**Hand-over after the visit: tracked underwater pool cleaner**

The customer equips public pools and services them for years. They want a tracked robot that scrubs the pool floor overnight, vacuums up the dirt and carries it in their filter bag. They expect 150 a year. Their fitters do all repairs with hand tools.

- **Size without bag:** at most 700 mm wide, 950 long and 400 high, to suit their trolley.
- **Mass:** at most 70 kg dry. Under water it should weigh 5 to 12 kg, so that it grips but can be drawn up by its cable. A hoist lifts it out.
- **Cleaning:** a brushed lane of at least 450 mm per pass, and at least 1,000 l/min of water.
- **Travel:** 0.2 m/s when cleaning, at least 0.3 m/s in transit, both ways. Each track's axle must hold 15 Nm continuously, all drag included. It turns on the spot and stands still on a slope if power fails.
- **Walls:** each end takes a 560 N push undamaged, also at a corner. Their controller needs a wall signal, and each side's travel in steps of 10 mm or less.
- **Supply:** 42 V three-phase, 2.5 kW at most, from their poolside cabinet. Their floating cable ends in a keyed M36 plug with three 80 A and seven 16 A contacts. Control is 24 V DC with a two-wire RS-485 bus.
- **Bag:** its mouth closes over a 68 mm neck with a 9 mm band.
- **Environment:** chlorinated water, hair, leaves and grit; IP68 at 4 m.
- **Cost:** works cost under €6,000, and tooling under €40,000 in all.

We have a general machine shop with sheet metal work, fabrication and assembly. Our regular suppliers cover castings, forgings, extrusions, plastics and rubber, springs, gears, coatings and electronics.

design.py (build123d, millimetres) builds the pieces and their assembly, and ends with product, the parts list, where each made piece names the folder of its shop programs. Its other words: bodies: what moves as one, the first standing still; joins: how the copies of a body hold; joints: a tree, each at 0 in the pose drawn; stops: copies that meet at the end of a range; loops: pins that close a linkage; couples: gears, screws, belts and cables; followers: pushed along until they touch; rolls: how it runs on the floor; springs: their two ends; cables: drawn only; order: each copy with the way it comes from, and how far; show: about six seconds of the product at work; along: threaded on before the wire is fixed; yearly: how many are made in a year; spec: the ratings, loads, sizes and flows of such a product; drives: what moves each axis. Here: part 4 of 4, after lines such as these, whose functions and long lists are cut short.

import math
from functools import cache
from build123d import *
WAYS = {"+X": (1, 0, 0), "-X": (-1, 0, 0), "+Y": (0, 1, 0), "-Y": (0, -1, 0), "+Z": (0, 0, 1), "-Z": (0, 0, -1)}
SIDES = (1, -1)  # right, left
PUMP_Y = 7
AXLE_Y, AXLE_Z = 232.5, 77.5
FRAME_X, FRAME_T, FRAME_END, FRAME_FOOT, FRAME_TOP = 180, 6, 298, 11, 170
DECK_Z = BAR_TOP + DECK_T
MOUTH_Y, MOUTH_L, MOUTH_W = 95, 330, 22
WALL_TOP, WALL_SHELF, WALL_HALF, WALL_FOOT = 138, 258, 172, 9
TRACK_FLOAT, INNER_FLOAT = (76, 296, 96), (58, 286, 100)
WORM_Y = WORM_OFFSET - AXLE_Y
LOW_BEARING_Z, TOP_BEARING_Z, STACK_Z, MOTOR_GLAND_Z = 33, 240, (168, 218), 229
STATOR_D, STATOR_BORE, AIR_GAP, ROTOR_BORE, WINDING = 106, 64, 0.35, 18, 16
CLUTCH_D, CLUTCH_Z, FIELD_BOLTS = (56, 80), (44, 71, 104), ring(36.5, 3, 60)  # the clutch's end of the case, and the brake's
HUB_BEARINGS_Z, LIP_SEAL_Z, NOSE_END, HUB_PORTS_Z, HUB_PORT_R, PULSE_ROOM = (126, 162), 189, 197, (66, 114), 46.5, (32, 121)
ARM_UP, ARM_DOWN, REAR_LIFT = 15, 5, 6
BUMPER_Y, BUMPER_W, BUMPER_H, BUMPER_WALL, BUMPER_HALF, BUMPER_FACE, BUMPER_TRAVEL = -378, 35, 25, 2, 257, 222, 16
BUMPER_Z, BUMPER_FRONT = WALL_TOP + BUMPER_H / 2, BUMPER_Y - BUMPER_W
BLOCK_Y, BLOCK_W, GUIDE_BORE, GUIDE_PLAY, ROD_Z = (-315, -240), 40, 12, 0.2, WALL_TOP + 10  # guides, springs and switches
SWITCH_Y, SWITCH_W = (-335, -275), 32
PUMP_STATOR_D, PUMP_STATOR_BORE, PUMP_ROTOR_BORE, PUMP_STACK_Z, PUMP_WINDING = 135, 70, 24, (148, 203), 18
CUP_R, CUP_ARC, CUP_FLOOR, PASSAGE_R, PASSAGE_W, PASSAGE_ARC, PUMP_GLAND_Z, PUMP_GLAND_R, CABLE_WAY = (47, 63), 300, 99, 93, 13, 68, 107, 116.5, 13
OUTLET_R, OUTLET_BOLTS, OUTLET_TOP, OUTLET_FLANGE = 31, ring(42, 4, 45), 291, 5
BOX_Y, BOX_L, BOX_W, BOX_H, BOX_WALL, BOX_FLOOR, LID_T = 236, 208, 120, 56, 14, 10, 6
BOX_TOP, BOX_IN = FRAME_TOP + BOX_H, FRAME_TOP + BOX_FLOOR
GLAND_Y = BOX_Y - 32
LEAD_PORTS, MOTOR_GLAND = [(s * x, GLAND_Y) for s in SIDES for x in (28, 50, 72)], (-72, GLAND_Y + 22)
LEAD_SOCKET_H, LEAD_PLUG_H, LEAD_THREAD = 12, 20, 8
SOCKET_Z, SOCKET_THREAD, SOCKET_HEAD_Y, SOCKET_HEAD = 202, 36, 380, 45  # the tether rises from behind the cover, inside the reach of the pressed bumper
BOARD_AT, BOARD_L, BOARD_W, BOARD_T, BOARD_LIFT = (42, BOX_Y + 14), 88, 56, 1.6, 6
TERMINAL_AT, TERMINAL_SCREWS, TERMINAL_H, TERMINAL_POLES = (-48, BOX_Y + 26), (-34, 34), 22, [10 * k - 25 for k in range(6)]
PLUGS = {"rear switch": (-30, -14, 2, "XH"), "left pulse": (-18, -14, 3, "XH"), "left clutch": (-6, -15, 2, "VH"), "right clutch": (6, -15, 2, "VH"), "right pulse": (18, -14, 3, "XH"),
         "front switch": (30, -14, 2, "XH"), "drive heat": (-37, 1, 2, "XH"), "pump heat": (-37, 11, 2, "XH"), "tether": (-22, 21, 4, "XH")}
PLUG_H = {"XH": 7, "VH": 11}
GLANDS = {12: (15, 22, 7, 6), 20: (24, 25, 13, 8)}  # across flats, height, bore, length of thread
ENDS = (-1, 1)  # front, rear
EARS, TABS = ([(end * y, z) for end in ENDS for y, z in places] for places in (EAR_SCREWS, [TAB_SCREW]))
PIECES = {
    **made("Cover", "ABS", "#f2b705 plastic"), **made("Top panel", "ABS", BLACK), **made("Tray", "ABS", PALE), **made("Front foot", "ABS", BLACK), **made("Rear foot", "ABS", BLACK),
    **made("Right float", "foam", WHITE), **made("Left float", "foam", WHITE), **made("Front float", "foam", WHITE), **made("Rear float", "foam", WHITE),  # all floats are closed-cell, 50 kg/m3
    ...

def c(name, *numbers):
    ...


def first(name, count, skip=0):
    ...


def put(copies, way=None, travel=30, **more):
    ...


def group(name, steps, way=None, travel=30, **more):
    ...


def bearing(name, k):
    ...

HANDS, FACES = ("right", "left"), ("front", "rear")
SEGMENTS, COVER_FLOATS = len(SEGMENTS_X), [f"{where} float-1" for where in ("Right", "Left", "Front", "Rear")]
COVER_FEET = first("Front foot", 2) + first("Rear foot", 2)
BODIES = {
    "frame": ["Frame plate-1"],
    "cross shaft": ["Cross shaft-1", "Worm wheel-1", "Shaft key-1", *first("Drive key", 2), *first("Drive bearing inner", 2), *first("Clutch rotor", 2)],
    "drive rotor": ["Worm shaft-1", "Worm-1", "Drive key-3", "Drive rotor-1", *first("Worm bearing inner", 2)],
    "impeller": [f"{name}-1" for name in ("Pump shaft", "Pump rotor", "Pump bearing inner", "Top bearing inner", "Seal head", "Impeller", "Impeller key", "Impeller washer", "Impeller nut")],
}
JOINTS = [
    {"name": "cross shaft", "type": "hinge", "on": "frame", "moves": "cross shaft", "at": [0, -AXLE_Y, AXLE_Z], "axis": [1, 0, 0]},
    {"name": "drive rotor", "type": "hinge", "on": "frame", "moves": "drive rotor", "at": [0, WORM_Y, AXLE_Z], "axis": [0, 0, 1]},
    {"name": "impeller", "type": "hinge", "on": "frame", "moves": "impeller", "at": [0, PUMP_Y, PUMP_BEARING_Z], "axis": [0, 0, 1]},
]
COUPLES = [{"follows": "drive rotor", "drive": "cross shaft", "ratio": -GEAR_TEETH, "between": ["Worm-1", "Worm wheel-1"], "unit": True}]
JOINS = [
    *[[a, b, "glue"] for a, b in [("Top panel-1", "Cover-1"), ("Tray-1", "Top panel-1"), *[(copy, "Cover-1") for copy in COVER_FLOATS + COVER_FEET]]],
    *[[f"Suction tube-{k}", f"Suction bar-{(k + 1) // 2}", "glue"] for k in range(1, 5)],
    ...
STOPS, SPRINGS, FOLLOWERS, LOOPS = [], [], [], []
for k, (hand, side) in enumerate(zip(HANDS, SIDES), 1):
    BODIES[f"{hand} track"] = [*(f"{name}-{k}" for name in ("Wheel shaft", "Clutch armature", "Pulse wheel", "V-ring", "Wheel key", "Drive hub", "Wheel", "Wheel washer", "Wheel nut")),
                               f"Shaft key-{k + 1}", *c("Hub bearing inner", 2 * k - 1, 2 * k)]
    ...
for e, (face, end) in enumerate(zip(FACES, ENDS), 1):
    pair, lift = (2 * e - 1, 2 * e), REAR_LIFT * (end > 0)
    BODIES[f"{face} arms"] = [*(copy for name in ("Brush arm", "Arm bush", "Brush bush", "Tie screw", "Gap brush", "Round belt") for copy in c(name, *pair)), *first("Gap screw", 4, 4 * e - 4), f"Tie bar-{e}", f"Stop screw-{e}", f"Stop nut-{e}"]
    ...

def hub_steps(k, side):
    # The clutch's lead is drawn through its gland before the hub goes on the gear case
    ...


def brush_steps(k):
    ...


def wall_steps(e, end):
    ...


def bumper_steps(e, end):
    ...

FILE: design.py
def side_steps(k, side):
    # The track's guide cannot pass over the wheels' teeth: both wheels are laid into the track, and go on their shafts with it, its slack lower run under the shoe's lip.
    # The endless belts are hung over the hubs before that, and then stretched into their grooves, not wound
    out, back = (side, 0, 0), (-side, 0, 0)
    plate = [put(f"Side plate-{k}"), put(f"Track float-{k}", "-Y", 300), put(f"Track shoe-{k}", "-Z", 45), put(f"Wear strip-{k}", out), put(first("Strip screw", 4, 4 * k - 4), out)]
    wheels = [put(c("Wheel", k, k + 2)), put([f"Drive hub-{k}", f"Idler bush-{k}"], back, 55), put(f"Track-{k}", in_place="wound")]
    return [*group(f"side {k}", plate, out, 90), put(c("Side screw", 2 * k - 1, 2 * k), out), put(c("Side nut", 2 * k - 1, 2 * k), back, 12), put(c("Shoe screw", 2 * k - 1, 2 * k), back),
            put([f"V-ring-{k}", f"Thrust washer-{k}"], out, 70), put(f"Wheel key-{k}", "+Z", 10), *group(f"track {k}", wheels, out, 80), put(c("Wheel washer", k, k + 2), out, 20), put(c("Wheel nut", k, k + 2), out, 20),
            *[put(belt, in_place="wound") for belt in c("Round belt", k, k + 2)]]


def both(name, each, inward=False, travel=20):
    return [put(first(name, each, each * k), (-side if inward else side, 0, 0), travel) for k, side in enumerate(SIDES)]


ORDER = [
    put("Gear case-1"),
    # A split drift under the rotor presses the tower's seal home; the worm wheel comes in beside the worm, and moves over into mesh
    *group("worm", [put("Worm shaft-1"), put("Drive rotor-1", "+Z", 95), put(bearing("Worm", 2), "+Z"), put("Tower seal-1", "-Z", 120), put("Drive key-3", "+X", 10), put("Worm-1", "-Z", 70), put(bearing("Worm", 1), "-Z")], "+Z", 125),
    *group("cross", [put("Cross shaft-1"), put("Shaft key-1", "+Z", 10), put("Worm wheel-1", "+X", 100), put(bearing("Drive", 1), "+X", 60), put(bearing("Drive", 2), "-X", 60)], path=[[0, -6, 0], [115, 0, 0]]),
    *hub_steps(1, 1), *hub_steps(2, -1), put("Filler plug-2", "-Z", 15), put("Filler plug-1", "+Y", 15), put("Motor O-ring-1", "+Z", 110),
    *group("motor", [put("Motor housing-1"), put("Drive stator-1", "-Z", 95), put("Worm shim-1", "-Z", 110), put("Gland-2", "-X")], "+Z", 110), put(first("Motor screw", 4), "+Z", 20),
    put("Frame plate-1", "+X", 90), put("Frame plate-2", "-X", 90), *both("Neck screw", 4),
    *group("suction box", [put("Deck-1"), put(first("Suction bar", 2), "-Z"), put(first("Deck screw", 8), "+Z", 20)], "-Z", 50), *both("Bar screw", 4),
    put("Idler hub-1", "-X", 25), put(first("Neck screw", 4, 8), "+X", 20), put("Idler hub-2", "+X", 25), put(first("Neck screw", 4, 12), "-X", 20), put("Idler axle-1", "+X", 470), put(first("Axle screw", 2), "+Z", 15),
    *wall_steps(1, -1), *wall_steps(2, 1), *both("Wall screw", 4), *both("Wall nut", 4, True, 10),
    *[step for k, (side, end) in enumerate([(side, end) for side in SIDES for end in ENDS], 2 * len(EARS) + 1)
      for step in (put(f"Wall screw-{k}", (side, 0, 0), 20), put(f"Wall nut-{k}", path=[[-side * 10, 0, 0], [0, -end * 40, 0], [0, 0, 100]]))],
    *[put(f"Draw nut-{k}", path=[[0, -14, 0], [side * 40, 0, 0], [0, 0, -90]]) for k, side in enumerate(SIDES, 1)], put(first("Draw screw", 2), "+Y", 85),
    *group("pump", [
        put("Diffuser-1"), put("Oil seal-1", "-Z", 40),
        *group("pump rotor", [put("Pump shaft-1"), put("Pump rotor-1", "+Z", 100), put(bearing("Pump", 1), "-Z", 100), put(bearing("Top", 1), "+Z")], "+Z", 100), put("Pot O-ring-1", "+Z", 120),
        *group("pot", [put("Motor pot-1"), put("Pump stator-1", "-Z", 110), put("Shim ring-3", "-Z", 125)], "+Z", 120), put(first("Pot screw", 6), "+Z", 20), put("Pump gland-2", "+Y"), put("Seal head-1", "-Z", 75),
        *group("seal cover", [put("Seal cover-1"), put(["Seat cup-1", "Seal seat-1"], "+Z"), put("Cover O-ring-1", "+Z", 10)], "-Z", 60), put(first("Cover screw", 4), "-Z", 20), put("Filler plug-3", "-Y", 15),
        put("Impeller key-1", "+X", 10), put("Impeller-1", "-Z", 45), put("Impeller washer-1", "-Z", 20), put("Impeller nut-1", "-Z", 20),
        put("Pump bowl-1", "-Z", 50), put("Pump casing-1", "+Z", 120), put(first("Casing screw", 6), "+Z", 50)], "+Z", 220),
    put(first("Inlet screw", 4), "-Z", 20), put("Impeller guard-1", "-Z", 40), put(first("Guard screw", 4), "-Z", 20), put(first("Inner float", 2), "+Z", 230),
    *group("box", [
        put("Junction box-1"), put([*first("Lead socket", 6), "Gland-1", "Pump gland-1"], "-Z", 15), put("Tether socket-1", "+Y"), put([*first("Board spacer", 4), "Terminal block-1"], "+Z", 50), put("Slave board-1", "+Z", 50),
        put([*first("Board screw", 4), *first("Terminal screw", 2)], "+Z", 55), put("Bridge-1", "-Z", 40), put(first("Box screw", 4), "-Z", 15)], "+Z", 130),
    *both("Bridge screw", 2), *[put(c("Bridge nut", 2 * k + 1, 2 * k + 2), path=[[-side * 12, 0, 0], [0, -90, 0], [0, 0, 100]]) for k, side in enumerate(SIDES)],
    # The two motor cables are landed on the terminal block while the box is still open
    put(first("Lead plug", 6), "-Z", 12), put("Lid O-ring-1", "+Z"), put("Box lid-1", "+Z"), put(first("Lid screw", 8), "+Z", 20),
    *[step for k in range(1, 5) for step in brush_steps(k)],
    *side_steps(1, 1), *side_steps(2, -1), put("Bottom panel-1", "-Z", 15), put(first("Bottom screw", 4), "-Z", 15),
    *bumper_steps(1, -1), *bumper_steps(2, 1),
    *group("cover", [put("Cover-1"), put(COVER_FLOATS, "-Z", 190), put(COVER_FEET, "-Z", 70), put("Tray-1", "+Z", 50), put("Top panel-1", "+Z", 50)], "+Z", 170),
    *[put(c(name, 2 * e - 1, 2 * e), (0, end, 0), 40) for e, end in enumerate(ENDS, 1) for name in ("Foot washer", "Foot screw")],
    *group("outlet", [put("Deflector-1"), put(first("Deflector strap", 2), "+Z", 90), put("Deflector screw-1", "+Y", 15), put("Deflector screw-2", "-Y", 15),
                      put("Outlet pipe-1", "-Z"), put("Strap screw-1", "+Y", 20), put("Strap screw-2", "-Y", 20),
                      *[put(f"Strap nut-{k}", path=[[0, -side * 8, 0], [0, 0, -30]]) for k, side in enumerate(SIDES, 1)]], "+Z", 50),
    put(first("Outlet screw", 4), "+Z", 20),
]


def cable(d, colour, *points):
    return {"d": d, "finish": f"{colour} rubber", "through": [["frame", list(at), list(WAYS.get(way, way))] for at, way in points]}


def plug(name):
    x, y, _, series = PLUGS[name]
    return (BOARD_AT[0] + x, BOARD_AT[1] + y, BOX_IN + BOARD_LIFT + BOARD_T + PLUG_H[series]), "-Z"


def pole(k, row):
    return (TERMINAL_AT[0] + TERMINAL_POLES[k], TERMINAL_AT[1] + 6 * row, BOX_IN + TERMINAL_H - 3), "-Z"


def arch(start, end, z):
    """Over from an upright lead to a socket."""
    (x0, y0, _), (x1, y1, _) = start, end[0]
    return [(((x0 + x1) / 2, (y0 + y1) / 2, z), (x1 - x0, y1 - y0, 0)), end]


def under_box(port, start, tip):
    """Down from start, and up to the tip of a gland or plug under the box's floor."""
    x, y = port
    way = Vector(x - start[0], y - start[1]).normalized()
    return [((x - 24 * way.X, y - 24 * way.Y, tip - 24), tuple(way)), ((x, y, tip), "+Z")]


def to_the_rear(lane, port, tip, further=0):
    """Along the top of an inner float."""
    return [((lane, -LANE_END, LANE_Z), "+Y"), ((lane, LANE_END + further, LANE_Z), "+Y"), *under_box(port, (lane, LANE_END + 30 + further), tip)]


def hub_lead(name, side, port):
    x, z, lane = side * HUB_PORTS_Z[port], AXLE_Z + HUB_PORT_R, side * LANES[1 + port]
    start = [((x, -AXLE_Y, AXLE_Z + CLUTCH_D[0] / 2), "+Z")] * (port == 0)
    way = Vector(lane - x, AXLE_Y - LANE_END).normalized()
    over = ((x + 18 * way.X, 18 * way.Y - AXLE_Y, LANE_Z + 14), tuple(way))
    return cable(4, "black", *start, ((x, -AXLE_Y, z + 22), "+Z"), over, *to_the_rear(lane, LEADS[name], PLUG_TIP))


GLAND_TIP, PLUG_TIP, LANE_Z, LANE_END, LANES = FRAME_TOP - GLANDS[12][1], FRAME_TOP - LEAD_SOCKET_H - LEAD_PLUG_H, DECK_Z + INNER_FLOAT[2] + 3.5, INNER_FLOAT[1] / 2, (127, 136, 145)
LEADS = dict(zip(("right clutch", "right pulse", "front switch", "left clutch", "left pulse", "rear switch"), LEAD_PORTS))
SWITCH_LEAD, SOCKET_IN, PUMP_SHEATH = (SWITCH_W / 2, SWITCH_Y[1] - 4), BOX_Y + BOX_W / 2 - BOX_WALL, (0, GLAND_Y, BOX_IN + 2)
MOTOR_SHEATH, CORES, PUMP_CORE, MOTOR_CORE = (*MOTOR_GLAND, BOX_IN + 6), ("brown", "black", "grey"), 4.4, 2.4
# Each power core's contact in the socket, and the top of its bow
TETHER_CORES = [(-9, -5, (-36, 274, 215)), (-6, 1, (-34, 272, 219)), (-10, 6, (-23, 268, 223)), (6, -9, (-26, 261, 216)), (6, 10, (-9, 265, 218)), (6, 5, (-12, 266, 213))]
CABLES = [
    cable(12.5, "black", ((0, PUMP_Y + CUP_R[1] + 1, PUMP_GLAND_Z), "+Y"), ((0, GLAND_Y - 38, PUMP_GLAND_Z), "+Y"), ((0, GLAND_Y, PUMP_GLAND_Z + 38), "+Z"), (PUMP_SHEATH, "+Z")),
    *[cable(PUMP_CORE, colour, ((x, PUMP_Y + CUP_R[1] + 1, PUMP_GLAND_Z), "-Y"), ((2 * x, PUMP_Y + CUP_R[0] + 2.5, PUMP_STACK_Z[0] - PUMP_WINDING), "+Z")) for x, colour in zip((-3, 0, 3), CORES)],
    cable(2.5, "white", ((0, PUMP_Y + CUP_R[1] + 1, PUMP_GLAND_Z - 3.5), "-Y"), ((16, PUMP_Y + CUP_R[0] + 2.5, PUMP_STACK_Z[0] - PUMP_WINDING), "+Z")),
    cable(6.8, "black", ((5 - STATOR_D / 2, WORM_Y, MOTOR_GLAND_Z), "-X"), ((-79, WORM_Y, MOTOR_GLAND_Z), "-X"), ((-101, WORM_Y, MOTOR_GLAND_Z - 22), "-Z"), ((-101, WORM_Y, LANE_Z + 32), "-Z"),
          *to_the_rear(-LANES[0], MOTOR_GLAND, GLAND_TIP - 2, 20), (MOTOR_SHEATH, "+Z")),
    *[hub_lead(f"{hand} {name}", side, port) for hand, side in zip(HANDS, SIDES) for port, name in enumerate(("clutch", "pulse"))],
    cable(4, "black", ((*SWITCH_LEAD, ROD_Z), "+X"), ((88, -AXLE_Y - 8, ROD_Z), "+Y"), *to_the_rear(LANES[0], LEADS["front switch"], PLUG_TIP)),
    cable(4, "black", ((-SWITCH_LEAD[0], -SWITCH_LEAD[1], ROD_Z), "-X"), ((-50, WALL_SHELF - 4, ROD_Z), "-Y"), *under_box(LEADS["rear switch"], (-50, WALL_SHELF), PLUG_TIP)),
    *[cable(3, "black", ((*port, FRAME_TOP + LEAD_THREAD), "+Z"), ((*port, BOX_IN + 6), "+Z"), *arch((*port, 0), plug(name), BOX_TOP - 14)) for name, port in LEADS.items()],
    *[cable(PUMP_CORE, colour, (PUMP_SHEATH, "+Z"), *arch(PUMP_SHEATH, pole(3 + k, -1), BOX_TOP - 6)) for k, colour in enumerate(CORES)],
    *[cable(MOTOR_CORE, colour, (MOTOR_SHEATH, "+Z"), *arch(MOTOR_SHEATH, pole(k, -1), BOX_TOP - 10)) for k, colour in enumerate(CORES)],
    *[cable(2.5, "white", (start, "+Z"), *arch(start, plug(name), BOX_TOP - 3)) for start, name in ((PUMP_SHEATH, "pump heat"), (MOTOR_SHEATH, "drive heat"))],
    *[cable(MOTOR_CORE if k < 3 else PUMP_CORE, CORES[k % 3], ((x, SOCKET_IN, SOCKET_Z + z), "-Y"), (over, "-X"), pole(k, 1)) for k, (x, z, over) in enumerate(TETHER_CORES)],
    cable(3, "blue", ((11, SOCKET_IN, SOCKET_Z + 6), "-Y"), plug("tether")),
]
product = {
    "name": "Tracked pool cleaner", "yearly": 150, "pieces": PIECES, "bodies": BODIES, "joins": JOINS, "joints": JOINTS, "stops": STOPS, "loops": LOOPS, "couples": COUPLES, "followers": FOLLOWERS, "springs": SPRINGS,
    # The motor gives 1.7 Nm at 1400 rpm; through the worm, at 64%, 32 Nm at 47 rpm, and the inverter's current limit holds the peak to 50 Nm.
    # Each track takes its share through a clutch. With that coil off, springs shift the output from the clutch's teeth to the brake's:
    # so the machine pivots on one held track, and stands on both without power
    "drives": [{"joint": "cross shaft", "by": ["Drive stator-1", "Drive rotor-1"], "rated": 32, "peak": 50, "speed": 280, "brake": True},
               {"joint": "impeller", "by": ["Pump stator-1", "Pump rotor-1"], "rated": 5.8, "peak": 12, "speed": 16800}],
    # Rails, all from the isolating transformer in the poolside box, through its overload relays, the floating tether (not fitted here) and its socket;
    # the stop button drops the main contactor, and so all three, and both brakes close:
    #   3 x 42 V, 34 A, 70 A at the soft starter's limit: 80 A contacts, poles 4 to 6 of the terminal block, 3 x 6 mm2 to the pump motor
    #   3 x 42 V, 7.3 A, 11 A at the reversing inverter's limit: 16 A contacts, poles 1 to 3, 3 x 1 mm2 to the drive motor
    #   24 V DC, 1.7 A, fused at 2 A on the board, with the RS-485 pair: the slave board's tether plug
    # The slave board switches each clutch and brake (one coil, 0.8 A) by a MOSFET, and reads the two pulse sensors, the two wall switches and
    # the motors' thermal switches, each by a cable and a plug of its own
    "cables": CABLES,
    # It runs on the tracks, which lie round these wheels
    "rolls": {"along": [0, -1, 0], "wheels": [[f"{hand} {part}", f"Wheel-{k + 2 * n}"] for n, part in enumerate(("track", "idler")) for k, hand in enumerate(HANDS, 1)], "driven_by": "right track"},
    "order": ORDER,
    "show": [{"move": {"cross shaft": 360, "impeller": 2160, "front arms": ARM_UP / 2}, "seconds": 1.8, "steady": True},
             {"move": {"front bumper": BUMPER_TRAVEL, "front bumper far end": BUMPER_TRAVEL, "roller 1": 90, "roller 2": -90, "front arms": 0, "impeller": 2760}, "seconds": 0.5, "steady": True},
             {"move": {"cross shaft": 180, "front bumper": 0, "front bumper far end": 0, "front arms": REAR_LIFT, "rear arms": -REAR_LIFT, "impeller": 3960}, "seconds": 1, "steady": True},
             {"move": {"cross shaft": -180, "impeller": 6120}, "seconds": 1.8, "steady": True},
             {"move": {"rear bumper": BUMPER_TRAVEL, "rear bumper far end": BUMPER_TRAVEL / 2, "roller 3": 90, "roller 4": -90, "impeller": 6720}, "seconds": 0.5, "steady": True},
             {"move": {"rear bumper": 0, "rear bumper far end": 0, "front arms": 0, "rear arms": 0, "impeller": 7200}, "seconds": 0.4, "steady": True}],
    "spec": {"size": [600, 860, None], "grams": 60000, "volts": 42, "watts": 2500, "ip": 68,
             "flows": [{"of": "water", "in": [0, MOUTH_Y, FRAME_FOOT - 1], "out": [OUTLET_R / 2, PUMP_Y, OUTLET_TOP - 2], "bore": 10}],
             "loads": [{"joint": f"{hand} track", "newton_metres": 15} for hand in HANDS] + [{"on": "Bumper bar-1", "newtons": 560, "way": [0, 1, 0], "at": [0, BUMPER_FRONT, BUMPER_Z]}]},
}
